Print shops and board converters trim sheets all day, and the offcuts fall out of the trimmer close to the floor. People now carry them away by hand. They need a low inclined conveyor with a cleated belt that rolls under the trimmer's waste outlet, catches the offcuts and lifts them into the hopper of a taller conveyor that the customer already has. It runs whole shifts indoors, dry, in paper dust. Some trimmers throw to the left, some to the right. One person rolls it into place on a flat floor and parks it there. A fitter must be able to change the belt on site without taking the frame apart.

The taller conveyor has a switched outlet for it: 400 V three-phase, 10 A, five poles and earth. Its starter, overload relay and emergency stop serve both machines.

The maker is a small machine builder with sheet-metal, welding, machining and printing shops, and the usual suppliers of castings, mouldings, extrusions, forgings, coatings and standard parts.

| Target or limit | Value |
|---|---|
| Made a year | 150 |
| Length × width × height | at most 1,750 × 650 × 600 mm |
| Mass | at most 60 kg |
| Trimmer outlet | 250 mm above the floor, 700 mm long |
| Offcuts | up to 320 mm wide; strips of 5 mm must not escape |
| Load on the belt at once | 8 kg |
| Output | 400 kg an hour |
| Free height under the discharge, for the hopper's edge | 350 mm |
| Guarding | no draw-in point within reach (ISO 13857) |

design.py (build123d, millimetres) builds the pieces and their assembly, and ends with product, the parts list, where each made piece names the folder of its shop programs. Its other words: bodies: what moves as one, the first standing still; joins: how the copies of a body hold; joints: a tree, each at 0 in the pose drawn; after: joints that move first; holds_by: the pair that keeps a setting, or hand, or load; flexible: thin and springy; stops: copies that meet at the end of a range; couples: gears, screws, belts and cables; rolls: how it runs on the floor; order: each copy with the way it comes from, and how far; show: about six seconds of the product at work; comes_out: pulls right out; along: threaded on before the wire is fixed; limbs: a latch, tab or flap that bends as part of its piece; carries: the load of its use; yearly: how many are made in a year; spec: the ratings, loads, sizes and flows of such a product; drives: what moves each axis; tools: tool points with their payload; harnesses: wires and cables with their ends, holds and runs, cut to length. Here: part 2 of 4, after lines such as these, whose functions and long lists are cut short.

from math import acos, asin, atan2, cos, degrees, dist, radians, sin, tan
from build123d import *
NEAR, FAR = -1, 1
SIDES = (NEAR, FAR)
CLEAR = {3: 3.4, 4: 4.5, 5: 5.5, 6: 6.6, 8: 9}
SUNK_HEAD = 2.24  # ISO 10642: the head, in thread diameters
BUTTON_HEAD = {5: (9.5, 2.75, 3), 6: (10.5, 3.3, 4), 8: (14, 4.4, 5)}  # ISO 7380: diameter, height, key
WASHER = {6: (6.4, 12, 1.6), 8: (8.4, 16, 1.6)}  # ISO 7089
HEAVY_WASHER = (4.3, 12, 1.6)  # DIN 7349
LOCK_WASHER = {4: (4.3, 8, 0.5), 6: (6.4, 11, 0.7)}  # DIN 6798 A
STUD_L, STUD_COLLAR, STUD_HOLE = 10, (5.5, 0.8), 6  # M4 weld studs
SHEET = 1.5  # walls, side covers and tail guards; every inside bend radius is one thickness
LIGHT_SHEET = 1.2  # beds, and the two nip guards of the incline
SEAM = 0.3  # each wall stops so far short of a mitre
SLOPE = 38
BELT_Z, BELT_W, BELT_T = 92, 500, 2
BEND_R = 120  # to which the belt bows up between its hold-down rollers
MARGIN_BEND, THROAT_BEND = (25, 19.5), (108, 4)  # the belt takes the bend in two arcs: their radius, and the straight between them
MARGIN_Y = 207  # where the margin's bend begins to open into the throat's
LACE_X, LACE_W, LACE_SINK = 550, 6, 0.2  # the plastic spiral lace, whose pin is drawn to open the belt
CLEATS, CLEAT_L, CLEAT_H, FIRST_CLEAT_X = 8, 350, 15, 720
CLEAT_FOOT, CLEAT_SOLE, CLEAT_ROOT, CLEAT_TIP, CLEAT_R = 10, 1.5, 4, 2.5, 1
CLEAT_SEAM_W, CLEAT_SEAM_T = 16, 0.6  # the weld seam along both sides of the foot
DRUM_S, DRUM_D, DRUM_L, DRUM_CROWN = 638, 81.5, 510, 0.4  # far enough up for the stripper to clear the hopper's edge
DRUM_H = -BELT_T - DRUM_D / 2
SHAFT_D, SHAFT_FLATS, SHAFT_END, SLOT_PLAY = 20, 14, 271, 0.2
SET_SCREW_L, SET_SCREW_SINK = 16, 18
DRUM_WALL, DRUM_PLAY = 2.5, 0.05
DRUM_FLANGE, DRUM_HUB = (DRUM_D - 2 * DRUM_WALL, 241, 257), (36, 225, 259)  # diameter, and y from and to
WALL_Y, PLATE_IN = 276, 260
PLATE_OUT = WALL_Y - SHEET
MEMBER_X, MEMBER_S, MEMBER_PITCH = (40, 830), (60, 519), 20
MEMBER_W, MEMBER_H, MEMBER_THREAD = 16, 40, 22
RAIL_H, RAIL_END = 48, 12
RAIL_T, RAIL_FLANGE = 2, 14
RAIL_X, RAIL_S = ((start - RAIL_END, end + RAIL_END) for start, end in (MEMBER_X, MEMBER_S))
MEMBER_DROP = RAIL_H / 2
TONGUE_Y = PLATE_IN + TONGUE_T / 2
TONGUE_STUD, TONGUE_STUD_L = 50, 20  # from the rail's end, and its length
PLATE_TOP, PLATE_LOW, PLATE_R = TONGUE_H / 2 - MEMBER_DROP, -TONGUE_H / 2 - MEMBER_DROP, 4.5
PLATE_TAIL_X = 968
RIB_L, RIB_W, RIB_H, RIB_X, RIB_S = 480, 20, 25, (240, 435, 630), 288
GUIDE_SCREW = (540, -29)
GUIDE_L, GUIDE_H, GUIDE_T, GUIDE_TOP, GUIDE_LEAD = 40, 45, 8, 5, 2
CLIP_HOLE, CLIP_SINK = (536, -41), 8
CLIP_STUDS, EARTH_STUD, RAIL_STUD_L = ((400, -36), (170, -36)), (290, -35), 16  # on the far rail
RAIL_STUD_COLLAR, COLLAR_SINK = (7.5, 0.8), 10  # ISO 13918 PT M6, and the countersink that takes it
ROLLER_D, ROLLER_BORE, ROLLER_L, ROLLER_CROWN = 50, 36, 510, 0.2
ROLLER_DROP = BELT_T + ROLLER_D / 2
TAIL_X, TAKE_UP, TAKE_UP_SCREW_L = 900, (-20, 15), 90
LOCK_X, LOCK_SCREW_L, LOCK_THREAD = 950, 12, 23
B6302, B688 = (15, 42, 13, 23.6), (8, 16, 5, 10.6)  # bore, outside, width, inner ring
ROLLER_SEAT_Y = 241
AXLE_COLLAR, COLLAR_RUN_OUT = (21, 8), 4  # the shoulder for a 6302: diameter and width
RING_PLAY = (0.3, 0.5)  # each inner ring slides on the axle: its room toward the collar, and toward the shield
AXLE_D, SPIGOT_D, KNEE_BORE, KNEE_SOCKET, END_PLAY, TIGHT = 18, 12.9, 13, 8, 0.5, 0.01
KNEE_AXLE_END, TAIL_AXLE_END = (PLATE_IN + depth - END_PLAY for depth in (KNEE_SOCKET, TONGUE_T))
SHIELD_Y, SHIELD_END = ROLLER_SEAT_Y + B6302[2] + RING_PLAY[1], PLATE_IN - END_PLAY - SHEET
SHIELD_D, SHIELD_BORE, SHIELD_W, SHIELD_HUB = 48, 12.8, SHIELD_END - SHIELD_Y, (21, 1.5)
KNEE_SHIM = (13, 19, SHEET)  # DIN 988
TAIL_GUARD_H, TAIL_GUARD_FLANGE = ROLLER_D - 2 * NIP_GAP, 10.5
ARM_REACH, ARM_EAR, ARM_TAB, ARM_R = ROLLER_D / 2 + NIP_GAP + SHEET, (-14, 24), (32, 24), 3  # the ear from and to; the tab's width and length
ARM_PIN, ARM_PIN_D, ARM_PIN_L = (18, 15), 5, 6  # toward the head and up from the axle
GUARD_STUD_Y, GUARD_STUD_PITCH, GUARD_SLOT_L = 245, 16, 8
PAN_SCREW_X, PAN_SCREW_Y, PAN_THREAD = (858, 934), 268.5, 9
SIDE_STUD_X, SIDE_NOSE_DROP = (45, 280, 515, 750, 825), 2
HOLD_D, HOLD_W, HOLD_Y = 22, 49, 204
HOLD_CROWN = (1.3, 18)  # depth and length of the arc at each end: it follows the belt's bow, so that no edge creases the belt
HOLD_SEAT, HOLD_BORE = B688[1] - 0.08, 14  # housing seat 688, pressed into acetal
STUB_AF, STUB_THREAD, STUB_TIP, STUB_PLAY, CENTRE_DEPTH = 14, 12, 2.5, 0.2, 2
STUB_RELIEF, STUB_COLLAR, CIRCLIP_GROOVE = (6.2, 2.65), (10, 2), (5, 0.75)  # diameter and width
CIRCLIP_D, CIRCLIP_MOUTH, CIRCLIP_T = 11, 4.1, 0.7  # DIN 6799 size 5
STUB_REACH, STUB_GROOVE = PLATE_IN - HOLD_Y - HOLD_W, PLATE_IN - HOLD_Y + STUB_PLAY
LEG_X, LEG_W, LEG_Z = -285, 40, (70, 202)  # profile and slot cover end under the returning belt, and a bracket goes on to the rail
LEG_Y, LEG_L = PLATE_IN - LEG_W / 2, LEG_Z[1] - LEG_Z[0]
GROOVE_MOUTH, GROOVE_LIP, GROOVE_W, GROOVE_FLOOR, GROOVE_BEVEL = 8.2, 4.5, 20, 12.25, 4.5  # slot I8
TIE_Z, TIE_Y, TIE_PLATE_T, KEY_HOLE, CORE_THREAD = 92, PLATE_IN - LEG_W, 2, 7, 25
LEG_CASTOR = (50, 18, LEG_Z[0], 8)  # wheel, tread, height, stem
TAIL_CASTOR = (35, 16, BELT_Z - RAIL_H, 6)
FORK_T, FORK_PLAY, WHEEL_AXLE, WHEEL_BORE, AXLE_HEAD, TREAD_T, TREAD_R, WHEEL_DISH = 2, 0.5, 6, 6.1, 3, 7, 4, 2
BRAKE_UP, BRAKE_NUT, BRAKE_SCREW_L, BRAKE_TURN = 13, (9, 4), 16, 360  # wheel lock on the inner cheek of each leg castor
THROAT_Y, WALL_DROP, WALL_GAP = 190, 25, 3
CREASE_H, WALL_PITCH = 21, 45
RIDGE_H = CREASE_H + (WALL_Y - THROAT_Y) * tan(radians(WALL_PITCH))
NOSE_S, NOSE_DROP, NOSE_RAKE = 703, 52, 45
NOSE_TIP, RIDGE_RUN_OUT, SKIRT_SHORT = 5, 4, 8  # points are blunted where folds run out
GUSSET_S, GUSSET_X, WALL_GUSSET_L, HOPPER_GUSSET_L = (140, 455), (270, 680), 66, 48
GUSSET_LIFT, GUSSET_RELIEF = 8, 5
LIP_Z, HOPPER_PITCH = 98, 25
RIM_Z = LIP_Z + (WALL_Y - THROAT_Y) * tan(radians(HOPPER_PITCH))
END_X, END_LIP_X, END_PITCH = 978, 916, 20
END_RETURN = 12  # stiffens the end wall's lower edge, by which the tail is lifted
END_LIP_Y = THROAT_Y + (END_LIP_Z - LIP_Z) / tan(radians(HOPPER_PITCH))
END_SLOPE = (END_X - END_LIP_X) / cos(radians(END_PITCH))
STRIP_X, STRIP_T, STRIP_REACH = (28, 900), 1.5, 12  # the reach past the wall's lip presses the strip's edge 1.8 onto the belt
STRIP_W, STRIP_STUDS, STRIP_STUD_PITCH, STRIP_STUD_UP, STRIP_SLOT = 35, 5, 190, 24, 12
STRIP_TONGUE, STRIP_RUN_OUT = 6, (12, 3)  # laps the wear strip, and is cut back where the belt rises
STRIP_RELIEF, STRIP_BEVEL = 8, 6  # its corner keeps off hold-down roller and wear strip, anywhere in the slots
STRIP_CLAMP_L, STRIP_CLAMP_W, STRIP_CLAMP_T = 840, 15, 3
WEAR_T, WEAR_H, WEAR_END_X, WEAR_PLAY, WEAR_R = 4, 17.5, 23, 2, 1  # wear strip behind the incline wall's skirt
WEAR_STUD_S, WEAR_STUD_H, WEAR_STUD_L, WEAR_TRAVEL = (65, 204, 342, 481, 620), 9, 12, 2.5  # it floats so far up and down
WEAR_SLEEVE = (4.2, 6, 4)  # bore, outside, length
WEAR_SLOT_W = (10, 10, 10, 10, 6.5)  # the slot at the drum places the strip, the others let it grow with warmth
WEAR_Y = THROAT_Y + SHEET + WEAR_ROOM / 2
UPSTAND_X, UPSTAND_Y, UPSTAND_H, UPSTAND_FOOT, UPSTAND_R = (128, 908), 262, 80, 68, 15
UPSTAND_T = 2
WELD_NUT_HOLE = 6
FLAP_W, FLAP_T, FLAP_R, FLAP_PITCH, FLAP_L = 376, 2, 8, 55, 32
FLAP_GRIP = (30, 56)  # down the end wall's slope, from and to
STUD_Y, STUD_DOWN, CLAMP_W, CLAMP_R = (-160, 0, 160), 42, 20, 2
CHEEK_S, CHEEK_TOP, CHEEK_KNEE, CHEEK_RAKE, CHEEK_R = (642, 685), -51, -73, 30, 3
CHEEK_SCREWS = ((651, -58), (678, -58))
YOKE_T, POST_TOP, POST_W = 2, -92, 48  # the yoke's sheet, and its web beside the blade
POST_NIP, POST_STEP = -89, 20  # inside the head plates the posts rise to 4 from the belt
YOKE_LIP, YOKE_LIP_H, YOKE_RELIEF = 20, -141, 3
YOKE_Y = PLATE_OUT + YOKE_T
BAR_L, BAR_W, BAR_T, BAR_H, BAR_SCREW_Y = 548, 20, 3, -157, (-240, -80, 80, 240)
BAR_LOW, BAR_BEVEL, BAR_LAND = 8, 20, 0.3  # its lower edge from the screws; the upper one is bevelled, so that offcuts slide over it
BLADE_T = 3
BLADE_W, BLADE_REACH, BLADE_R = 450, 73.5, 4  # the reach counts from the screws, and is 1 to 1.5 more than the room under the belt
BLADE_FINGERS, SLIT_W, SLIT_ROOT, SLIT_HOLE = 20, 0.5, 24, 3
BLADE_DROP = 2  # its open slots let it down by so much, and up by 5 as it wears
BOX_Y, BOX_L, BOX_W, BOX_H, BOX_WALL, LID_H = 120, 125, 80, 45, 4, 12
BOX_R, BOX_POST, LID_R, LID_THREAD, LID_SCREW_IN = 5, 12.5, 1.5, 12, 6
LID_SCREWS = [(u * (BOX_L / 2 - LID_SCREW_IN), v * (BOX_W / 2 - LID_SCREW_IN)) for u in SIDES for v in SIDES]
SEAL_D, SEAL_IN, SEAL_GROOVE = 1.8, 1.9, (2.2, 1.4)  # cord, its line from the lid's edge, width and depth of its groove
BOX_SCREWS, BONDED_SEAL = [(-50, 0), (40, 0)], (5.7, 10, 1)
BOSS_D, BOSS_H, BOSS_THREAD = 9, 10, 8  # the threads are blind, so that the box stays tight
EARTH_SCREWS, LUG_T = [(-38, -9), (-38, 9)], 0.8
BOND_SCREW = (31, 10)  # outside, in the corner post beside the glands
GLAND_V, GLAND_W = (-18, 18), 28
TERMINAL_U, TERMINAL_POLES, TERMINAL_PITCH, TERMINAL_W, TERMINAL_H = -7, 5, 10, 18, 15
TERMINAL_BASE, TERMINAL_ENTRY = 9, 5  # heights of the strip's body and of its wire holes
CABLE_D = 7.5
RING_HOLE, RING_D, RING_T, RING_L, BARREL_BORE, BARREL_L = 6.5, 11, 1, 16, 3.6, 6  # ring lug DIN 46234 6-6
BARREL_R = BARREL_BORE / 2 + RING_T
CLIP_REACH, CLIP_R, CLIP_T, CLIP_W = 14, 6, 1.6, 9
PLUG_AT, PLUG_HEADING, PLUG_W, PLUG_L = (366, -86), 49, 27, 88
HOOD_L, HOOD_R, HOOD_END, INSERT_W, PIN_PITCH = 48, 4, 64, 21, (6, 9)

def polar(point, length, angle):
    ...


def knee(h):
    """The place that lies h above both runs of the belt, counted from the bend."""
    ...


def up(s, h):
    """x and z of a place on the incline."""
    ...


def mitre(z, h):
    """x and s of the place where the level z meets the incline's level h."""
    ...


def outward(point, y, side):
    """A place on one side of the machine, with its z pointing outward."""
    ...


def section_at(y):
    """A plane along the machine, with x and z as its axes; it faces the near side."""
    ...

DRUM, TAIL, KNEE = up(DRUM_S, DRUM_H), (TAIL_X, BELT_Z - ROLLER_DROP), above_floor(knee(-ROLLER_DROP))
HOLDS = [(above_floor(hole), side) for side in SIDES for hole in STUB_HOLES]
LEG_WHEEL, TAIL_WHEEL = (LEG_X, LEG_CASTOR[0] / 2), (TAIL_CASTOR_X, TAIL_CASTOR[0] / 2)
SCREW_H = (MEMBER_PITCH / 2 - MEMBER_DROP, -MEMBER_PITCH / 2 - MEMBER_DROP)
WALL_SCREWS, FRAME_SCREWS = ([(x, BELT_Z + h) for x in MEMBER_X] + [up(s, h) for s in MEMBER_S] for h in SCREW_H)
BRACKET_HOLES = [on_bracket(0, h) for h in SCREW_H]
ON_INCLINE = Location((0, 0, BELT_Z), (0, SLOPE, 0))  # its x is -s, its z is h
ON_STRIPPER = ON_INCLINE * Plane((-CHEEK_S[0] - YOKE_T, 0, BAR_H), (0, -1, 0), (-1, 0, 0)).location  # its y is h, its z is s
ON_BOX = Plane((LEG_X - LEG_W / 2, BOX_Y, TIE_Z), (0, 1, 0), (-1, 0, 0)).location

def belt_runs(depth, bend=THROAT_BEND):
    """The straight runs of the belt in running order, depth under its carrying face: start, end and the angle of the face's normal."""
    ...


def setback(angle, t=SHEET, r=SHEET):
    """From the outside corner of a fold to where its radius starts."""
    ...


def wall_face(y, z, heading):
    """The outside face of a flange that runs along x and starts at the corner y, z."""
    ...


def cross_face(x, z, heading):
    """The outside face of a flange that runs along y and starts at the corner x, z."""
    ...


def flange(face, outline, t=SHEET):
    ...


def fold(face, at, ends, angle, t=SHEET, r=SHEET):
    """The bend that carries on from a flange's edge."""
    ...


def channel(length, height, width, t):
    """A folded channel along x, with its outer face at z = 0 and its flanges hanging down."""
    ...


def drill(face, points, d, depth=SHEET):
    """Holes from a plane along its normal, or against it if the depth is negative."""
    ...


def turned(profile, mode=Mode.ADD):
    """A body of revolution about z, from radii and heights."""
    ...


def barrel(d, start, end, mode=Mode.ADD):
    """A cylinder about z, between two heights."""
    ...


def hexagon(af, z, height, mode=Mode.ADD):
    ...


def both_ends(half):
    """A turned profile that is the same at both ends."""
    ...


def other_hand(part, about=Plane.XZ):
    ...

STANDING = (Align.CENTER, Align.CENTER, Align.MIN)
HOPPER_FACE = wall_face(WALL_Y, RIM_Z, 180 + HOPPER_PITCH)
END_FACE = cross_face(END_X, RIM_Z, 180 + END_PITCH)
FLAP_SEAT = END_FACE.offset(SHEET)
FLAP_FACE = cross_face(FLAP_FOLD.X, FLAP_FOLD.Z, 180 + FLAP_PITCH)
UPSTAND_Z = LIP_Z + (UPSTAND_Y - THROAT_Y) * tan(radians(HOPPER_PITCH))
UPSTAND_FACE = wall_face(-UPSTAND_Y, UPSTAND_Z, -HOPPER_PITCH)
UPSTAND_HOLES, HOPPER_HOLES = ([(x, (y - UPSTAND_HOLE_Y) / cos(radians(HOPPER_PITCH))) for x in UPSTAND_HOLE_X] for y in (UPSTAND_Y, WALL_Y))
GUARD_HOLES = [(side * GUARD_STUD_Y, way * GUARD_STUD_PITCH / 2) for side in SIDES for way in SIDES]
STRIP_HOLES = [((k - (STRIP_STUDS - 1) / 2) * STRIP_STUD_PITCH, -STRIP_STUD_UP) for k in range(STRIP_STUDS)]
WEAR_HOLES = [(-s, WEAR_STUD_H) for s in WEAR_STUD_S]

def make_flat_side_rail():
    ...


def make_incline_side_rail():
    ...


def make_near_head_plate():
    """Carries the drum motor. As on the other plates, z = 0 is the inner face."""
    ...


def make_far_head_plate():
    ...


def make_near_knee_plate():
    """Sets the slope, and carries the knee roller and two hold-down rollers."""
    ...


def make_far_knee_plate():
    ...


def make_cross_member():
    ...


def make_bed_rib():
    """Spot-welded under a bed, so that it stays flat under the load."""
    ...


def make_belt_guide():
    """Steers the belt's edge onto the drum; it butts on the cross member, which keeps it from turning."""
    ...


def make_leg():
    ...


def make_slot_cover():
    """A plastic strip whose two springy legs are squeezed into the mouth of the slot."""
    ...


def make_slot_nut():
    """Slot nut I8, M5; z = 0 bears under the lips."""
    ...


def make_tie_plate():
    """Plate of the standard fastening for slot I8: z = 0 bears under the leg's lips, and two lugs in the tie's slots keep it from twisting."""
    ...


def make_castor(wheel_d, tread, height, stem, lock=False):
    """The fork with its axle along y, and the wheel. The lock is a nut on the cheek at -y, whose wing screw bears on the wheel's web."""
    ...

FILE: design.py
def make_drum_shell():
    """The turning part of the drum motor: a crowned tube, and two end flanges with bearing hubs."""
    r, end = DRUM_D / 2, DRUM_L / 2
    with BuildPart() as shell:
        turned(both_ends([(r, end / 2), (r - DRUM_CROWN, end), (r - DRUM_WALL, end)]))
        for side in SIDES:
            for d, inner, outer in (DRUM_FLANGE, DRUM_HUB):
                barrel(d, side * inner, side * outer)
        Hole(SHAFT_D / 2 + DRUM_PLAY)
    return shell.part


def tube_profiles():
    """Outside and inside of a roller tube; its outer quarters taper, to centre the belt."""
    r, end, seat = ROLLER_D / 2, ROLLER_L / 2, B6302[1] / 2 - TIGHT  # housing seat 6302, N7
    return (both_ends([(r - ROLLER_CROWN - 1, end), (r - ROLLER_CROWN, end - 1), (r, end / 2)]),
            both_ends([(seat + 0.5, end), (seat, end - 0.5), (seat, ROLLER_SEAT_Y), (ROLLER_BORE / 2, ROLLER_SEAT_Y)]))


def make_roller_tube():
    outside, inside = tube_profiles()
    with BuildPart() as tube:
        turned(outside + inside[::-1])
    return tube.part


def axle_profile(end):
    """The load stands still on the inner rings, so they slide on their seats: neither length errors nor warmth can preload the balls."""
    seat = (B6302[0] - TIGHT) / 2  # shaft seat 6302, g6
    spigot, collar, shoulder = SPIGOT_D / 2, AXLE_COLLAR[0] / 2, ROLLER_SEAT_Y - RING_PLAY[0]
    return both_ends([(0, end), (spigot - 0.5, end), (spigot, end - 0.5), (spigot, SHIELD_Y), (seat - 0.1, SHIELD_Y), (seat, SHIELD_Y - RING_PLAY[1]),
                      (seat, shoulder), (collar, shoulder), (collar, shoulder - AXLE_COLLAR[1]), (AXLE_D / 2, shoulder - AXLE_COLLAR[1] - COLLAR_RUN_OUT)])


def make_knee_axle():
    with BuildPart() as axle:
        turned(axle_profile(KNEE_AXLE_END))
    return axle.part


def make_tail_axle():
    """The take-up screws run in a thread across each end, and keep it from turning."""
    with BuildPart() as axle:
        turned(axle_profile(TAIL_AXLE_END))
        drill(Plane.YZ.offset(-AXLE_D / 2), [(0, side * TONGUE_Y) for side in SIDES], 6, AXLE_D)
    return axle.part


def make_guard_arm():
    """Its ear hangs on the tail axle, at the origin, and is kept level by a pin in the tail plate's groove; its tab carries the tail guard."""
    back, (tab_w, tab_l) = setback(90), ARM_TAB
    with BuildPart() as arm:
        with BuildSketch():
            with Locations((0, sum(ARM_EAR) / 2)):
                RectangleRounded(TAIL_GUARD_H, ARM_EAR[1] - ARM_EAR[0], ARM_R)
            Rectangle(tab_w, ARM_REACH - back, align=(Align.CENTER, Align.MIN))
            Circle((SPIGOT_D + SLOT_PLAY) / 2, mode=Mode.SUBTRACT)
        extrude(amount=SHEET)
        fold(Plane.XY, ARM_REACH - back, (-tab_w / 2, tab_w / 2), 90)
        with BuildSketch(wall_face(ARM_REACH, back, 90)) as tab:
            Rectangle(tab_w, tab_l - back, align=(Align.CENTER, Align.MIN))
            fillet(tab.vertices().group_by(Axis.Y)[-1], ARM_R)
        extrude(amount=SHEET)
    return arm.part


def make_tail_guard():
    """Closes the loop of the belt in front of the tail roller, so that no finger reaches the nip at any setting of the take-up."""
    with BuildPart() as guard:
        channel(ROLLER_L, TAIL_GUARD_H, TAIL_GUARD_FLANGE, SHEET)
        with BuildSketch():
            with Locations(*GUARD_HOLES):
                SlotOverall(GUARD_SLOT_L, STUD_HOLE)
        extrude(amount=-SHEET, mode=Mode.SUBTRACT)
    return guard.part


def make_roller_shield():
    """Pressed up to a step of the axle, clear of the bearing; it keeps paper strips and dust out of the tube's end."""
    r, bore, (hub_d, hub_l) = SHIELD_D / 2, SHIELD_BORE / 2, SHIELD_HUB
    with BuildPart() as shield:
        turned([(bore, 0.5), (bore + 0.5, 0), (hub_d / 2, 0), (hub_d / 2, hub_l), (r - 0.5, hub_l), (r, hub_l + 0.5), (r, SHIELD_W), (bore, SHIELD_W)])
    return shield.part


def make_hold_down_roller():
    """Crowned alike at both ends, so that it goes on either way round."""
    r, end, seat, (drop, run) = HOLD_D / 2, HOLD_W / 2, HOLD_SEAT / 2, HOLD_CROWN
    with BuildPart() as roller:
        with BuildSketch(Plane.XZ):
            with BuildLine():
                Line((r, run - end), (r, end - run))
                for side in SIDES:
                    TangentArc((r, side * (end - run)), (r - drop, side * end), tangent=(0, side))
                Polyline(both_ends([(r - drop, end), (seat + 0.3, end), (seat, end - 0.3), (seat, end - B688[2]), (HOLD_BORE / 2, end - B688[2])]))
            make_face()
        revolve(axis=Axis.Z)
    return roller.part


def make_stub_axle():
    """Turned from hexagon bar; z = 0 is the shoulder on the knee plate."""
    r = (B688[0] - TIGHT) / 2  # shaft seat 688, g6
    collar, tip = STUB_COLLAR[0] / 2, STUB_GROOVE + STUB_TIP
    with BuildPart() as stub:
        turned([(0, -STUB_THREAD), (3.2, -STUB_THREAD), (4, 0.8 - STUB_THREAD), (4, 0), (collar, 0), (collar, STUB_REACH),
                (r, STUB_REACH), (r, tip - 0.5), (r - 0.5, tip), (CENTRE_DEPTH * tan(radians(30)), tip), (0, tip - CENTRE_DEPTH)])
        for (d, width), z in ((STUB_RELIEF, -STUB_RELIEF[1]), (CIRCLIP_GROOVE, STUB_GROOVE)):
            turned([(d / 2, z), (collar, z), (collar, z + width), (d / 2, z + width)], Mode.SUBTRACT)
        hexagon(STUB_AF, 0, STUB_REACH - STUB_COLLAR[1])
    return stub.part


def belt_outline(y, depth, bend):
    runs = belt_runs(depth, bend)
    with BuildSketch(section_at(y)) as outline:
        with BuildLine():
            for (start, end, normal), (onward, _, _) in zip(runs, runs[1:] + runs[:1]):
                Line(start, end)
                TangentArc(end, onward, tangent=polar((0, 0), 1, normal + 90))
        make_face()
    return outline.sketch


def make_belt():
    """In the bend each margin passes under two hold-down rollers, and is too stiff to wrap them; between them it bows up."""
    bends = both_ends([(MARGIN_BEND, BELT_W / 2), (MARGIN_BEND, MARGIN_Y), (THROAT_BEND, WEAR_Y - WEAR_T / 2)])
    with BuildPart() as belt:
        for depth, mode in ((0, Mode.ADD), (BELT_T, Mode.SUBTRACT)):
            loft([belt_outline(y, depth, bend) for bend, y in bends], ruled=True, mode=mode)
        with Locations((LACE_X, 0, BELT_Z - 2 * ROLLER_DROP)):
            Box(LACE_W, BELT_W, LACE_SINK, align=STANDING, mode=Mode.SUBTRACT)
    return belt.part


def make_cleat():
    half = [(CLEAT_SEAM_W / 2, 0), (CLEAT_SEAM_W / 2, CLEAT_SEAM_T), (CLEAT_FOOT / 2, CLEAT_SEAM_T),
            (CLEAT_FOOT / 2, CLEAT_SOLE), (CLEAT_ROOT / 2, 2 * CLEAT_SOLE), (CLEAT_TIP / 2, CLEAT_H)]
    with BuildPart() as cleat:
        with BuildSketch(Plane.XZ) as section:
            Polygon(*half, *((-x, z) for x, z in reversed(half)), align=None)
            fillet(section.vertices().filter_by_position(Axis.Y, 2 * CLEAT_SOLE, CLEAT_H), CLEAT_R)
        extrude(amount=CLEAT_L / 2, both=True)
    return cleat.part


# ---------------------------------------------------------------- walls

def make_far_incline_wall():
    """Upright outside, sloping inside, and a skirt that follows the belt through the bend and round the drum."""
    ridge, crease = setback(90 + WALL_PITCH), setback(90 - WALL_PITCH)
    slope_l = (WALL_Y - THROAT_Y) / cos(radians(WALL_PITCH))
    peak = (RIDGE_H - CREASE_H) * tan(radians(NOSE_RAKE)) - NOSE_S
    foot, rim, lip = (-mitre(z, h)[1] - SEAM for z, h in ((BELT_Z - WALL_DROP, -WALL_DROP), (RIM_Z, RIDGE_H), (LIP_Z, CREASE_H)))
    outer_end, skirt_end = rim + (foot - rim) * ridge / (RIDGE_H + WALL_DROP), lip - SKIRT_SHORT
    outer, slope = wall_face(WALL_Y, 0, 90), wall_face(WALL_Y, RIDGE_H, 180 + WALL_PITCH)

    def slope_ends(v):
        return [(peak - (NOSE_S + peak) * v / slope_l, v), (rim + (lip - rim) * v / slope_l, v)]

    with BuildPart() as wall:
        flange(outer, [(-NOSE_S, -WALL_DROP), (foot, -WALL_DROP), (outer_end, RIDGE_H - ridge), (peak - ridge, RIDGE_H - ridge),
                       (1 - NOSE_S, CREASE_H + 1), (-NOSE_S, CREASE_H - 1)])
        fold(outer, RIDGE_H - ridge, (peak - RIDGE_RUN_OUT, outer_end), 90 + WALL_PITCH)
        flange(slope, slope_ends(ridge) + slope_ends(slope_l - crease)[::-1])
        fold(slope, slope_l - crease, (1 - NOSE_S, skirt_end), 90 - WALL_PITCH)
        with BuildSketch(section_at(THROAT_Y + SHEET)):
            with BuildLine():
                drum_r, bend_r, top = WALL_GAP - DRUM_H, BEND_R - WALL_GAP, CREASE_H - crease
                centre = (-knee(BEND_R)[0], BEND_R)
                bend = CenterArc(centre, bend_r, -90, degrees(asin((skirt_end - centre[0]) / bend_r)))
                drum = CenterArc((-DRUM_S, DRUM_H), drum_r, 90, 90)
                Line(drum @ 0, bend @ 0)
                Polyline(bend @ 1, (skirt_end, top), (-NOSE_S, top), (-NOSE_S, -NOSE_DROP), (-DRUM_S - drum_r, -NOSE_DROP), drum @ 1)
            make_face()
        extrude(amount=SHEET, dir=(0, -1, 0))
        drill(outer, [(-s, SCREW_H[0]) for s in MEMBER_S], CLEAR[8])
    return wall.part


def make_near_incline_wall():
    return other_hand(make_far_incline_wall())


def make_far_nose_cap():
    """Closes the wall's upper end: a front face and a three-cornered facet, TIG-welded on and polished."""
    back, lap = setback(NOSE_RAKE), SHEET * tan(radians(NOSE_RAKE / 2))
    corner = (-NOSE_S - SHEET, 0, CREASE_H + lap)
    front = Plane(corner, (0, 1, 0), (1, 0, 0))
    facet = Plane(corner, (0, 1, 0), (cos(radians(NOSE_RAKE)), 0, -sin(radians(NOSE_RAKE))))
    spread = cos(radians(NOSE_RAKE)) / tan(radians(WALL_PITCH))
    tip_y = WALL_Y - NOSE_TIP
    tip = lap + (tip_y - THROAT_Y) / spread
    with BuildPart() as cap:
        flange(front, [(THROAT_Y, -NOSE_DROP - corner[2]), (WALL_Y, -WALL_DROP - corner[2]), (WALL_Y, -back), (THROAT_Y, -back)])
        fold(front, -back, (THROAT_Y, WALL_Y), NOSE_RAKE)
        flange(facet, [(THROAT_Y, back), (WALL_Y, back), (WALL_Y, tip), (tip_y, tip)])
    return cap.part


def make_near_nose_cap():
    return other_hand(make_far_nose_cap())


def make_far_hopper_wall():
    back, run = setback(90 + HOPPER_PITCH), cos(radians(HOPPER_PITCH))
    slope_l, corner_l, low = (WALL_Y - THROAT_Y) / run, (WALL_Y - END_LIP_Y) / run, BELT_Z - WALL_DROP
    foot, rim, lip = (mitre(z, h)[0] + SEAM for z, h in ((low, -WALL_DROP), (RIM_Z, RIDGE_H), (LIP_Z, CREASE_H)))
    ends = (rim + (lip - rim) * back / slope_l, END_X - (END_X - END_LIP_X) * back / corner_l)
    outer = wall_face(WALL_Y, 0, 90)
    with BuildPart() as wall:
        flange(outer, [(foot, low), (END_X, low), (END_X, RIM_Z - back), (rim + (foot - rim) * back / (RIM_Z - low), RIM_Z - back)])
        fold(outer, RIM_Z - back, ends, 90 + HOPPER_PITCH)
        flange(HOPPER_FACE, [(ends[0], back), (ends[1], back), (END_LIP_X, corner_l), (END_LIP_X, slope_l), (lip, slope_l)])
        drill(outer, WALL_SCREWS[:2], CLEAR[8])
        drill(HOPPER_FACE, HOPPER_HOLES, WELD_NUT_HOLE)
    return wall.part


def make_near_hopper_wall():
    return other_hand(make_far_hopper_wall())


def make_end_wall():
    back, heel, low, reach = setback(90 + END_PITCH), setback(90), BELT_Z - RAIL_H, ROLLER_L / 2
    half = WALL_Y - (WALL_Y - END_LIP_Y) * back / END_SLOPE - SEAM
    rear, sole = cross_face(END_X, 0, 90), cross_face(END_X, low, 0)
    with BuildPart() as wall:
        flange(sole, [(-reach, -END_RETURN), (reach, -END_RETURN), (reach, -heel), (-reach, -heel)])
        fold(sole, -heel, (-reach, reach), 90)
        flange(rear, [(-PLATE_OUT, low + heel), (PLATE_OUT, low + heel), (PLATE_OUT, RIM_Z - back), (-PLATE_OUT, RIM_Z - back)])
        fold(rear, RIM_Z - back, (-half, half), 90 + END_PITCH)
        flange(END_FACE, [(-half, back), (half, back), (END_LIP_Y - SEAM, END_SLOPE), (SEAM - END_LIP_Y, END_SLOPE)])
        drill(rear, [(side * TONGUE_Y, TAIL[1]) for side in SIDES], 8)  # key holes for the take-up
    return wall.part


def make_gusset(rim, pitch, reach):
    """Welded into a wall's fold. Its foot, at the origin, stands on the rail, so that a hand on the wall can't press it onto the belt."""
    def under_slope(x):
        return x, rim - (x + SHEET) * tan(radians(pitch)) - SHEET / cos(radians(pitch))

    with BuildPart() as gusset:
        flange(Plane.XY, [(0, 0), (RAIL_FLANGE, 0), (RAIL_FLANGE + GUSSET_LIFT, GUSSET_LIFT), (reach, GUSSET_LIFT),
                          under_slope(reach), under_slope(GUSSET_RELIEF), (0, under_slope(GUSSET_RELIEF)[1] - GUSSET_RELIEF)])
    return gusset.part


def make_wall_gusset():
    return make_gusset(RIDGE_H, WALL_PITCH, WALL_GUSSET_L)


def make_hopper_gusset():
    return make_gusset(RIM_Z - BELT_Z, HOPPER_PITCH, HOPPER_GUSSET_L)


def make_edge_strip():
    """A rubber skirt under a hopper wall. Its origin is under the wall's lip, and x points to the bend."""
    # Its reach is set once, by rule, on the bench: the belt bends its edge up by more than the hopper's height strays. It is drawn unbent
    half, (run, cut) = (STRIP_X[1] - STRIP_X[0]) / 2, STRIP_RUN_OUT
    with BuildPart() as strip:
        with BuildSketch():
            Polygon((-half, -STRIP_W), (half - STRIP_RELIEF, -STRIP_W), (half - STRIP_RELIEF, -STRIP_BEVEL), (half + STRIP_TONGUE, STRIP_BEVEL),
                    (half + STRIP_TONGUE, STRIP_REACH - cut), (half - run, STRIP_REACH), (-half, STRIP_REACH), align=None)
            with Locations(*STRIP_HOLES):
                SlotOverall(STRIP_SLOT, STUD_HOLE, rotation=90, mode=Mode.SUBTRACT)
        extrude(amount=STRIP_T)
    return strip.part


def make_strip_clamp():
    with BuildPart() as clamp:
        with Locations((0, -STRIP_STUD_UP)):
            Box(STRIP_CLAMP_L, STRIP_CLAMP_W, STRIP_CLAMP_T, align=STANDING)
        drill(Plane.XY, STRIP_HOLES, CLEAR[4], STRIP_CLAMP_T)
    return clamp.part

def make_wear_strip():
    """Seals the trough behind an incline wall's skirt. It slides on sleeves and lies on the belt by its own weight, so it is never set, and follows its wear."""
    bend_centre, drum_centre = (-knee(BEND_R)[0], BEND_R), (-DRUM_S - WEAR_PLAY, DRUM_H)
    sweep_angle = SLOPE - degrees(asin((knee(BEND_R)[0] - WEAR_END_X) / BEND_R))
    with BuildPart() as strip:
        with BuildSketch() as outline:
            with BuildLine():
                bend = CenterArc(bend_centre, BEND_R, -90, sweep_angle)
                sole, top = (CenterArc(drum_centre, h - DRUM_H, 90, 90) for h in (0, WEAR_H))
                toe = bend @ 1
                Polyline(toe, (toe.X - (WEAR_H - toe.Y) * tan(radians(SLOPE)), WEAR_H), top @ 0)
                Line(top @ 1, sole @ 1)
                Line(sole @ 0, bend @ 0)
            make_face()
            fillet(outline.vertices().sort_by(Axis.X)[-1], WEAR_R)
            for hole, width in zip(WEAR_HOLES, WEAR_SLOT_W):
                with Locations(hole):
                    RectangleRounded(width, WEAR_SLEEVE[1] + 2 * WEAR_TRAVEL, WEAR_SLEEVE[1] / 2, mode=Mode.SUBTRACT)
        extrude(amount=WEAR_T, dir=(0, 0, 1))
    return strip.part


def make_upstand():
    back, (x0, x1) = setback(90 - HOPPER_PITCH, UPSTAND_T, UPSTAND_T), UPSTAND_X
    upright = wall_face(-UPSTAND_Y, UPSTAND_Z, 270)
    with BuildPart() as upstand:
        with BuildSketch(upright) as blade:
            Polygon((x0, -UPSTAND_H), (x1, -UPSTAND_H), (x1, -back), (x0, -back), align=None)
            fillet(blade.vertices().group_by(Axis.Y)[0], UPSTAND_R)
        extrude(amount=UPSTAND_T)
        fold(upright, -back, UPSTAND_X, 90 - HOPPER_PITCH, UPSTAND_T, UPSTAND_T)
        flange(UPSTAND_FACE, [(x0, back), (x1, back), (x1, UPSTAND_FOOT), (x0, UPSTAND_FOOT)], UPSTAND_T)
        drill(UPSTAND_FACE, UPSTAND_HOLES, CLEAR[5], UPSTAND_T)
    return upstand.part


def make_tail_flap():
    """Trails on the belt under the end wall's lip, and is lifted by each cleat."""
    angle, half, (top, corner) = FLAP_PITCH - END_PITCH, FLAP_W / 2, FLAP_GRIP
    back = setback(angle, FLAP_T, FLAP_R)
    with BuildPart() as flap:
        flange(FLAP_SEAT, [(-half, top), (half, top), (half, corner - back), (-half, corner - back)], FLAP_T)
        fold(FLAP_SEAT, corner - back, (-half, half), angle, FLAP_T, FLAP_R)
        flange(FLAP_FACE, [(-half, back), (half, back), (half, FLAP_L), (-half, FLAP_L)], FLAP_T)
        drill(FLAP_SEAT, [(y, STUD_DOWN) for y in STUD_Y], STUD_HOLE, FLAP_T)
    return flap.part


def make_flap_clamp():
    with BuildPart() as clamp:
        with BuildSketch():
            RectangleRounded(FLAP_W, CLAMP_W, CLAMP_R)
        extrude(amount=SHEET)
        drill(Plane.XY, [(y, 0) for y in STUD_Y], CLEAR[4])
    return clamp.part


# ---------------------------------------------------------------- stripper

def make_stripper_yoke():
    """Two four-cornered cheeks on the head plates, and a web between them that is cut away for blade and cleats. On both, x runs down from the belt."""
    back, (rear, front) = setback(90, YOKE_T, YOKE_T), CHEEK_S
    cheek, web = (Plane((-rear, YOKE_Y, 0), (0, 0, -1), inward) for inward in ((0, -1, 0), (-1, 0, 0)))
    tip = (front - rear - back) / tan(radians(CHEEK_RAKE)) - CHEEK_KNEE
    top, bottom, half = back - YOKE_LIP_H, BAR_LOW - BAR_H, YOKE_Y - POST_W - YOKE_RELIEF
    lip = cross_face(-rear - YOKE_T, YOKE_LIP_H, 180)  # stiffens the web, and gives the blade a round edge to bend over
    with BuildPart() as yoke:
        with BuildSketch(cheek) as outline:
            Polygon((-CHEEK_TOP, -back), (-CHEEK_TOP, rear - front), (-CHEEK_KNEE, rear - front), (tip, -back), align=None)
            fillet(outline.vertices().group_by(Axis.X)[0], CHEEK_R)
        extrude(amount=YOKE_T)
        fold(cheek, -back, (-POST_TOP, tip), 90, YOKE_T, YOKE_T)
        with BuildSketch(web) as outline:
            Polygon((-POST_TOP, back), (tip, back), (tip, 2 * back), (bottom, 2 * back), (bottom, YOKE_Y), (top, YOKE_Y),
                    (top, POST_W), (-POST_NIP, POST_W), (-POST_NIP, POST_STEP), (-POST_TOP, POST_STEP), align=None)
            fillet(outline.vertices().group_by(Axis.Y)[-2].sort_by(Axis.X)[0], CHEEK_R)
            with Locations((top, POST_W + YOKE_RELIEF / 2)):
                Circle(YOKE_RELIEF / 2, mode=Mode.SUBTRACT)
        extrude(amount=YOKE_T)
        drill(cheek, [(-h, rear - s) for s, h in CHEEK_SCREWS], CLEAR[5], YOKE_T)
        mirror(about=Plane.XZ)
        fold(lip, -back, (-half, half), 90, YOKE_T, YOKE_T)
        with BuildSketch(lip) as outline:
            Polygon((-half, -YOKE_LIP), (half, -YOKE_LIP), (half, -back), (-half, -back), align=None)
            fillet(outline.vertices().group_by(Axis.Y)[0], CHEEK_R)
        extrude(amount=YOKE_T)
        drill(web, [(-BAR_H, YOKE_Y - y) for y in BAR_SCREW_Y], CLEAR[5], YOKE_T)
    return yoke.part


def make_stripper_bar():
    top = BAR_W - BAR_LOW
    with BuildPart() as bar:
        with BuildSketch(Plane.YZ):
            Polygon((-BAR_LOW, 0), (top, 0), (top, BAR_LAND), (top - (BAR_T - BAR_LAND) / tan(radians(BAR_BEVEL)), BAR_T), (-BAR_LOW, BAR_T), align=None)
        extrude(amount=BAR_L / 2, both=True)
        drill(Plane.XY, [(y, 0) for y in BAR_SCREW_Y], CLEAR[5], BAR_T)
    return bar.part


def make_stripper_blade():
    """Its fingers wipe clinging offcuts off the crowned belt, and give way to each cleat. With the bar's screws slack it slides up, or comes out."""
    slits = [((k / BLADE_FINGERS - 0.5) * BLADE_W, SLIT_ROOT) for k in range(1, BLADE_FINGERS)]
    with BuildPart() as blade:
        with BuildSketch() as outline:
            with Locations((0, -BAR_LOW)):
                Rectangle(BAR_L, BAR_W, align=(Align.CENTER, Align.MIN))
            Rectangle(BLADE_W, BLADE_REACH, align=(Align.CENTER, Align.MIN))
            fillet(outline.vertices().filter_by_position(Axis.X, -BLADE_W / 2, BLADE_W / 2), BLADE_R)
            with Locations(*slits):
                Rectangle(SLIT_W, BLADE_REACH, align=(Align.CENTER, Align.MIN), mode=Mode.SUBTRACT)
                Circle(SLIT_HOLE / 2, mode=Mode.SUBTRACT)
            with Locations(*((y, BLADE_DROP - BAR_W / 2) for y in BAR_SCREW_Y)):
                SlotCenterToCenter(BAR_W, CLEAR[5], rotation=90, mode=Mode.SUBTRACT)
        extrude(amount=BLADE_T)
    return blade.part


# ---------------------------------------------------------------- electrics

def box_room(grow=0):
    """The sealed room; the lid's screws stand in corner posts outside it."""
    with BuildSketch() as room:
        Rectangle(BOX_L - 2 * BOX_WALL, BOX_W - 2 * BOX_WALL)
        with GridLocations(BOX_L, BOX_W, 2, 2):
            RectangleRounded(2 * BOX_POST, 2 * BOX_POST, BOX_POST - LID_SCREW_IN, mode=Mode.SUBTRACT)
        if grow:
            offset(amount=grow)
    return room.sketch


def box_shell(height):
    with BuildSketch() as outside:
        RectangleRounded(BOX_L, BOX_W, BOX_R)
    extrude(outside.sketch, height)
    extrude(Pos(Z=BOX_WALL) * box_room(), height, mode=Mode.SUBTRACT)


TERMINAL_L = TERMINAL_POLES * TERMINAL_PITCH
TERMINAL_SCREWS = [(TERMINAL_U + way * (TERMINAL_L / 2 - TERMINAL_PITCH), 0) for way in SIDES]


def make_terminal_box():
    with BuildPart() as box:
        box_shell(BOX_H)
        with Locations(*EARTH_SCREWS):
            Cylinder(BOSS_D / 2, BOSS_H, align=STANDING)
        with Locations((TERMINAL_U, 0)):
            Box(TERMINAL_L, BOSS_D, BOSS_H, align=STANDING)
        drill(Plane.XY.offset(BOSS_H), EARTH_SCREWS, 4, -BOSS_THREAD)
        drill(Plane.XY.offset(BOSS_H), TERMINAL_SCREWS, 3, -BOSS_THREAD)
        drill(Plane.YZ.offset(BOX_L / 2), [BOND_SCREW], 4, -BOSS_THREAD)
        drill(Plane.XY, BOX_SCREWS, CLEAR[5], BOX_WALL)
        drill(Plane.XY.offset(BOX_H), LID_SCREWS, 4, -LID_THREAD)
        drill(Plane.YZ.offset(BOX_L / 2), [(v, GLAND_W) for v in GLAND_V], 16, -BOX_WALL)
    return box.part


def make_box_lid():
    width, depth = SEAL_GROOVE
    inner, outer = (box_room(BOX_WALL - SEAL_IN + way * width / 2) for way in SIDES)
    with BuildPart() as lid:
        box_shell(LID_H)
        fillet(lid.edges().group_by(Axis.Z)[0], LID_R)
        extrude(Pos(Z=LID_H) * (outer - inner), -depth, mode=Mode.SUBTRACT)
        drill(Plane.XY, LID_SCREWS, CLEAR[4], LID_H)
    return lid.part


def make_lid_seal():
    line = box_room(BOX_WALL - SEAL_IN).wire()
    with BuildPart() as seal:
        with BuildSketch(Plane(line @ 0, z_dir=line % 0)):
            Circle(SEAL_D / 2)
        sweep(path=line)
    return seal.part


def make_terminal_strip():
    poles = [((k + 0.5) * TERMINAL_PITCH - TERMINAL_L / 2, TERMINAL_ENTRY) for k in range(TERMINAL_POLES)]
    with BuildPart() as strip:
        Box(TERMINAL_L, TERMINAL_W, TERMINAL_BASE, align=STANDING)
        with GridLocations(TERMINAL_PITCH, TERMINAL_PITCH, TERMINAL_POLES, 2):
            Cylinder(3, TERMINAL_H, align=STANDING)
        for way in SIDES:
            drill(section_at(way * TERMINAL_W / 2), poles, 3.4, way * 7)
        drill(Plane.XY, [(u - TERMINAL_U, v) for u, v in TERMINAL_SCREWS], CLEAR[3], TERMINAL_H)
    return strip.part


def make_gland():
    with BuildPart() as gland:
        turned([(0, -8), (8, -8), (8, 0), (7.6, 0), (7.6, 5.5), (9.4, 5.5), (9.4, 20), (7.6, 25), (0, 25)])
        hexagon(19, 0, 3.5)
        hexagon(19, 7, 12)
        Hole(CABLE_D / 2)
    return gland.part


def make_cable_clip():
    """A rubber-lined P-clip; its screw stands at the origin and the cable runs along x."""
    with BuildPart() as clip:
        with BuildSketch(Plane.YZ):
            Polygon((-CLIP_R, 0), (CLIP_REACH, 0), (CLIP_REACH, CLIP_T), (-CLIP_R, CLIP_T), align=None)
            with Locations((CLIP_REACH, CLIP_R)):
                Circle(CLIP_R)
                Circle(CABLE_D / 2, mode=Mode.SUBTRACT)
        extrude(amount=CLIP_W / 2, both=True)
        chamfer(clip.edges().filter_by(Axis.Z).group_by(Axis.Y)[0], 2)
        drill(Plane.XY, [(0, 0)], 6.4, CLIP_T)
    return clip.part


def make_earth_lug():
    """A crimped ring lug; its wire leaves along x."""
    with BuildPart() as lug:
        with BuildSketch():
            Circle(RING_D / 2)
            Rectangle(RING_L, 2 * BARREL_R, align=(Align.MIN, Align.CENTER))
            Circle(RING_HOLE / 2, mode=Mode.SUBTRACT)
        extrude(amount=RING_T)
        with BuildSketch(Plane.YZ.offset(RING_L)):
            with Locations((0, BARREL_R)):
                RectangleRounded(2 * BARREL_R, 2 * BARREL_R, 2 * RING_T)
                RectangleRounded(BARREL_BORE, BARREL_BORE, RING_T, mode=Mode.SUBTRACT)
        extrude(amount=-BARREL_L)
    return lug.part


def make_plug():
    """Size 3A hood with a 21 x 21 insert, five poles and earth; its mouth lies at z = 0."""
    with BuildPart() as plug:
        with BuildSketch():
            RectangleRounded(PLUG_W, PLUG_W, HOOD_R)
        extrude(amount=HOOD_L)
        with BuildSketch(Plane.XY.offset(HOOD_L)):
            RectangleRounded(PLUG_W, PLUG_W, HOOD_R)
        with BuildSketch(Plane.XY.offset(HOOD_END)):
            RectangleRounded(24, 24, 10)
        loft()
        turned([(0, HOOD_END), (10, HOOD_END), (10, 70), (11, 70), (11, 83), (8, PLUG_L), (0, PLUG_L)])  # gland M20
        hexagon(23, HOOD_END, 3)
        hexagon(23, 71, 11)
        with Locations((0, 0, 7)):
            Cylinder(2, PLUG_W + 6, rotation=(0, 90, 0))  # pegs for the socket's locking lever
        with BuildSketch():
            RectangleRounded(INSERT_W, INSERT_W, 2)
            with GridLocations(*PIN_PITCH, 3, 2):
                Circle(1.25, mode=Mode.SUBTRACT)
        extrude(amount=10, mode=Mode.SUBTRACT)
    return plug.part


# ---------------------------------------------------------------- standard parts

def shank(d, length):
    return [(0, -length), (d / 2 - 0.5, -length), (d / 2, 0.5 - length)]


def make_cap_screw(d, length):  # ISO 4762
    head, key = {3: (5.5, 2.5), 4: (7, 3), 5: (8.5, 4), 6: (10, 5), 8: (13, 6)}[d]
    with BuildPart() as screw:
        turned([*shank(d, length), (d / 2, 0), (head / 2, 0), (head / 2, 0.9 * d), (head / 2 - 0.1 * d, d), (0, d)])
        hexagon(key, d, -0.55 * d, Mode.SUBTRACT)
    return screw.part


def make_button_screw(d, length):  # ISO 7380
    head, high, key = BUTTON_HEAD[d]
    with BuildPart() as screw:
        with BuildSketch(Plane.XZ):
            with BuildLine():
                Polyline((0.6 * key, high), (0, high), *shank(d, length), (d / 2, 0), (head / 2, 0), (head / 2, 0.4))
                RadiusArc((0.6 * key, high), (head / 2, 0.4), d)
            make_face()
        revolve(axis=Axis.Z)
        hexagon(key, high, -0.7 * high, Mode.SUBTRACT)
    return screw.part


def make_countersunk_screw(d, length):  # ISO 10642
    with BuildPart() as screw:
        turned([*shank(d, length), (d / 2, (1 - SUNK_HEAD) * d / 2), (SUNK_HEAD * d / 2, 0), (0, 0)])
        hexagon({6: 4, 8: 5}[d], 0, -0.42 * d, Mode.SUBTRACT)
    return screw.part


def make_hex_screw(length):  # ISO 4017 M5
    with BuildPart() as screw:
        turned([*shank(5, length), (2.5, 0), (0, 0)])
        hexagon(8, 0, 3.5)
    return screw.part


def make_set_screw(d, length):  # ISO 4026
    with BuildPart() as screw:
        turned([*shank(d, length), (d / 2, 0), (0, 0)])
        hexagon(d / 2, 0, -d, Mode.SUBTRACT)
    return screw.part


def make_wing_screw(length):  # DIN 316 M5
    with BuildPart() as screw:
        turned([*shank(5, length), (2.5, 0), (5, 0), (4, 6.5), (0, 6.5)])
        with BuildSketch(Plane.XZ) as wings:
            Polygon((-4, 1), (4, 1), (14, 8), (9, 14), (2, 6), (-2, 6), (-9, 14), (-14, 8), align=None)
            fillet(wings.vertices().filter_by_position(Axis.Y, 8, 14), 3)
        extrude(amount=1, both=True)
    return screw.part


def make_weld_stud(d, length, collar=None):  # ISO 13918 PT
    with BuildPart() as stud:
        turned([(0, 0), (d / 2, 0), (d / 2, length - 0.5), (d / 2 - 0.5, length), (0, length)])
        if collar:
            Cylinder(collar[0] / 2, collar[1], align=STANDING)
    return stud.part


def make_lock_nut(d):  # ISO 7040, ISO 10511
    af, flats, high = {4: (7, 3.2, 5), 5: (8, 4.7, 6.2), 6: (10, 5.2, 7)}[d]
    with BuildPart() as nut:
        hexagon(af, 0, flats)
        turned([(0, flats), (0.47 * af, flats), (0.4 * af, high), (0, high)])
        Hole(d / 2)
    return nut.part


def make_plain_nut():  # ISO 4032 M6
    with BuildPart() as nut:
        hexagon(10, 0, 5.2)
        Hole(3)
    return nut.part


def make_weld_nut():  # DIN 928 M5
    with BuildPart() as nut:
        Box(9, 9, 4.2, align=STANDING)
        Hole(2.5)
    return nut.part


def make_ring(bore, outside, width):
    with BuildPart() as ring:
        Cylinder(outside / 2, width, align=STANDING)
        Hole(bore / 2)
    return ring.part


def make_lock_washer(bore, outside, width):  # DIN 6798 A
    with BuildPart() as washer:
        with BuildSketch():
            Circle(outside / 2)
            Circle(bore / 2, mode=Mode.SUBTRACT)
            with PolarLocations(outside / 2, 11):
                Rectangle(2, 0.4, mode=Mode.SUBTRACT)
        extrude(amount=width)
    return washer.part


def make_bearing(size):
    """A sealed ball bearing, greased for life: the inner ring, and the outer ring with balls and seals."""
    bore, outside, width, ring = size
    return make_ring(bore, ring, width), make_ring(ring + 0.1, outside, width)


def make_circlip():  # DIN 6799 size 5
    with BuildPart() as clip:
        with BuildSketch():
            Circle(CIRCLIP_D / 2)
            Circle(CIRCLIP_GROOVE[0] / 2, mode=Mode.SUBTRACT)
            Rectangle(CIRCLIP_D / 2, CIRCLIP_MOUTH, align=(Align.MIN, Align.CENTER), mode=Mode.SUBTRACT)
        extrude(amount=CIRCLIP_T)
    return clip.part


# ---------------------------------------------------------------- places

FLIP = Rot(X=180)
MEMBERS = [Pos(x, 0, BELT_Z - MEMBER_DROP) for x in MEMBER_X] + [ON_INCLINE * Pos(-s, 0, -MEMBER_DROP) for s in MEMBER_S]
BED_WAYS = (1, -1, -1, 1)  # the side of each cross member on which its bed lies
ROLLER_SEATS = [outward(point, ROLLER_SEAT_Y, side) for point in (TAIL, KNEE) for side in SIDES]
HOLD_SEATS = [outward(point, y, side) for point, side in HOLDS for y in (HOLD_Y, HOLD_Y + HOLD_W - B688[2])]
PLATES = {side: section_at(side * PLATE_IN).location for side in SIDES}
ON_HEAD, ON_KNEE, ON_TAIL, ON_LEGS = ON_INCLINE * Pos(X=-DRUM_S), Pos(Z=BELT_Z), Pos(TAIL_X, 0, BELT_Z), Pos(LEG_X, 0, LEG_Z[1])
RIBS = [place * Pos(RIB_W / 2, 0, -BELT_T) * Rot(Z=-90)
        for place in (*(Pos(x, 0, BELT_Z - LIGHT_SHEET) for x in RIB_X), ON_INCLINE * Pos(-RIB_S, 0, -LIGHT_SHEET))]
TONGUE_STUDS = [outward(point, PLATE_OUT - RAIL_T, side) * FLIP for side in SIDES
                for point in ((RAIL_X[0] + TONGUE_STUD, BELT_Z - MEMBER_DROP), up(RAIL_S[0] + TONGUE_STUD, -MEMBER_DROP), up(RAIL_S[1] - TONGUE_STUD, -MEMBER_DROP))]
PAN_SCREWS = [Pos(x, side * PAN_SCREW_Y, BELT_Z + PLATE_LOW - SHEET) * FLIP for side in SIDES for x in PAN_SCREW_X]
COVER_STUDS = [Pos(x, side * TONGUE_Y, BELT_Z - RAIL_H) * FLIP for side in SIDES for x in SIDE_STUD_X]
BRAKES = [outward((LEG_X, LEG_WHEEL[1] + BRAKE_UP), LEG_Y - LEG_CASTOR[1] / 2 + WHEEL_DISH - BRAKE_SCREW_L, side) * FLIP for side in SIDES]
GUARDS = [member * Rot(Y=turn) * Pos(-MEMBER_W / 2, 0, 0) for member, turn in ((MEMBERS[3], 0), (MEMBERS[2], 180))]  # x points into the member
GUIDE_NUTS = [outward(up(*GUIDE_SCREW), PLATE_IN - GUIDE_T, side) * FLIP for side in SIDES]
BRACKET_STUDS = [ON_LEGS * outward(hole, PLATE_OUT - RAIL_T, side) * FLIP for side in SIDES for hole in BRACKET_HOLES]
TIE_ENDS = [outward((LEG_X, TIE_Z), TIE_Y + GROOVE_LIP, side) for side in SIDES]
TAKE_UPS = [Location((PLATE_TAIL_X, side * TONGUE_Y, TAIL[1]), (0, 90, 0)) for side in SIDES]
GUARD_ARMS = [Plane((TAIL_X, side * (SHIELD_END + SHEET), TAIL[1]), (0, 0, side), (0, -side, 0)).location for side in SIDES]
ON_ARMS = Plane((TAIL_X - ARM_REACH, 0, TAIL[1]), (0, 1, 0), (-1, 0, 0)).location
GUARD_STUDS = [ON_ARMS * Pos(*hole) for hole in GUARD_HOLES]
STRIP_Y, STRIP_Z = polar((THROAT_Y, LIP_Z), SHEET, HOPPER_PITCH - 90)
STRIPS = [Pos(sum(STRIP_X) / 2, side * STRIP_Y, STRIP_Z) * Rot(Z=90 - 90 * side) * Rot(X=180 + HOPPER_PITCH) for side in SIDES]
EDGE_STRIPS = [STRIPS[0], STRIPS[1] * Pos(Z=STRIP_T) * Rot(Y=180)]  # turned over, a strip serves the far side
WEAR_STUDS = [ON_INCLINE * outward(hole, THROAT_Y + SHEET, side) for side in SIDES for hole in WEAR_HOLES]
STRIP_FIXINGS = [place * Pos(*hole) for place in STRIPS for hole in STRIP_HOLES]
STUDS = [END_FACE.location * Pos(y, STUD_DOWN, SHEET) for y in STUD_Y]
ON_RAIL = {side: Plane((0, side * PLATE_OUT, 0), (0, -side, 0), (-side, 0, 0)).location * Pos(Z=-SHEET / 2) for side in SIDES}
BAR_SCREWS = [ON_STRIPPER * Pos(X=-y) for y in BAR_SCREW_Y]
GLANDS = [ON_BOX * Location((BOX_L / 2, v, GLAND_W), (0, 90, 0)) for v in GLAND_V]
EARTHS = [*(ON_BOX * Pos(*hole, BOSS_H) for hole in EARTH_SCREWS), ON_BOX * Location((BOX_L / 2, *BOND_SCREW), (0, 90, 0))]
HEAD_CLIP, *OUTER_STUDS = (ON_INCLINE * outward((-s, h), PLATE_OUT, FAR) for s, h in (CLIP_HOLE, *CLIP_STUDS, EARTH_STUD))
*CLIPS, FRAME_EARTH = HEAD_CLIP, *(place * Pos(Z=WASHER[8][2]) for place in OUTER_STUDS)
EARTH_LUG = FRAME_EARTH * Pos(Z=LOCK_WASHER[6][2]) * Rot(Z=90 - SLOPE)
PLUG = Pos(*PLUG_AT, BELT_Z + PLUG_W / 2) * Rot(Z=PLUG_HEADING + 90) * Rot(X=90)

if __name__ == "__main__":
    flat_rail, incline_rail, member, rib, guide = make_flat_side_rail(), make_incline_side_rail(), make_cross_member(), make_bed_rib(), make_belt_guide()
    leg, cover, slot_nut, tie_plate = make_leg(), make_slot_cover(), make_slot_nut(), make_tie_plate()
    (leg_fork, leg_wheel), (tail_fork, tail_wheel) = make_castor(*LEG_CASTOR, lock=True), make_castor(*TAIL_CASTOR)
    tube, shield, hold_down, stub, circlip = make_roller_tube(), make_roller_shield(), make_hold_down_roller(), make_stub_axle(), make_circlip()
    cleat, edge_strip, gland, clip = make_cleat(), make_edge_strip(), make_gland(), make_cable_clip()
    strip_clamp, wear_strip, wing_screw, plain_nut = make_strip_clamp(), make_wear_strip(), make_wing_screw(BRAKE_SCREW_L), make_plain_nut()
    wear_stud, tongue_stud = make_weld_stud(4, WEAR_STUD_L, STUD_COLLAR), make_weld_stud(6, TONGUE_STUD_L, RAIL_STUD_COLLAR)
    wall_gusset, hopper_gusset = make_wall_gusset(), make_hopper_gusset()
    guard_arm, arm_pin, shim, heavy_washer = make_guard_arm(), make_weld_stud(ARM_PIN_D, ARM_PIN_L), make_ring(*KNEE_SHIM), make_ring(*HEAVY_WASHER)
    (inner_6302, outer_6302), (inner_688, outer_688) = make_bearing(B6302), make_bearing(B688)
    cap = {size: make_cap_screw(*size) for size in ((8, 35), (6, TAKE_UP_SCREW_L), (5, 16), (4, 8), (4, 12), (4, 20), (3, 16))}
    button = {size: make_button_screw(*size) for size in ((5, 8), (5, 12), (6, 12), (8, 25))}
    sunk = {d: make_countersunk_screw(d, length) for d, length in ((6, 35), (8, 30))}
    washer = {d: make_ring(*size) for d, size in WASHER.items()}
    lock_washer = {d: make_lock_washer(*size) for d, size in LOCK_WASHER.items()}
    bonded_seal, sleeve = make_ring(*BONDED_SEAL), make_ring(*WEAR_SLEEVE)
    nut = {d: make_lock_nut(d) for d in (4, 5, 6)}
    stud, rail_stud, weld_nut = make_weld_stud(4, STUD_L, STUD_COLLAR), make_weld_stud(6, RAIL_STUD_L, RAIL_STUD_COLLAR), make_weld_nut()
    hex_screw = {length: make_hex_screw(length) for length in (12, 16)}
    set_screw, lock_screw = make_set_screw(6, SET_SCREW_L), make_set_screw(6, LOCK_SCREW_L)

    assembly = Compound(children=[
        ON_HEAD * PLATES[NEAR] * make_near_head_plate(),  # Near head plate-1
        ON_HEAD * PLATES[FAR] * make_far_head_plate(),  # Far head plate-1
        ON_KNEE * PLATES[NEAR] * make_near_knee_plate(),  # Near knee plate-1
        ON_KNEE * PLATES[FAR] * make_far_knee_plate(),  # Far knee plate-1
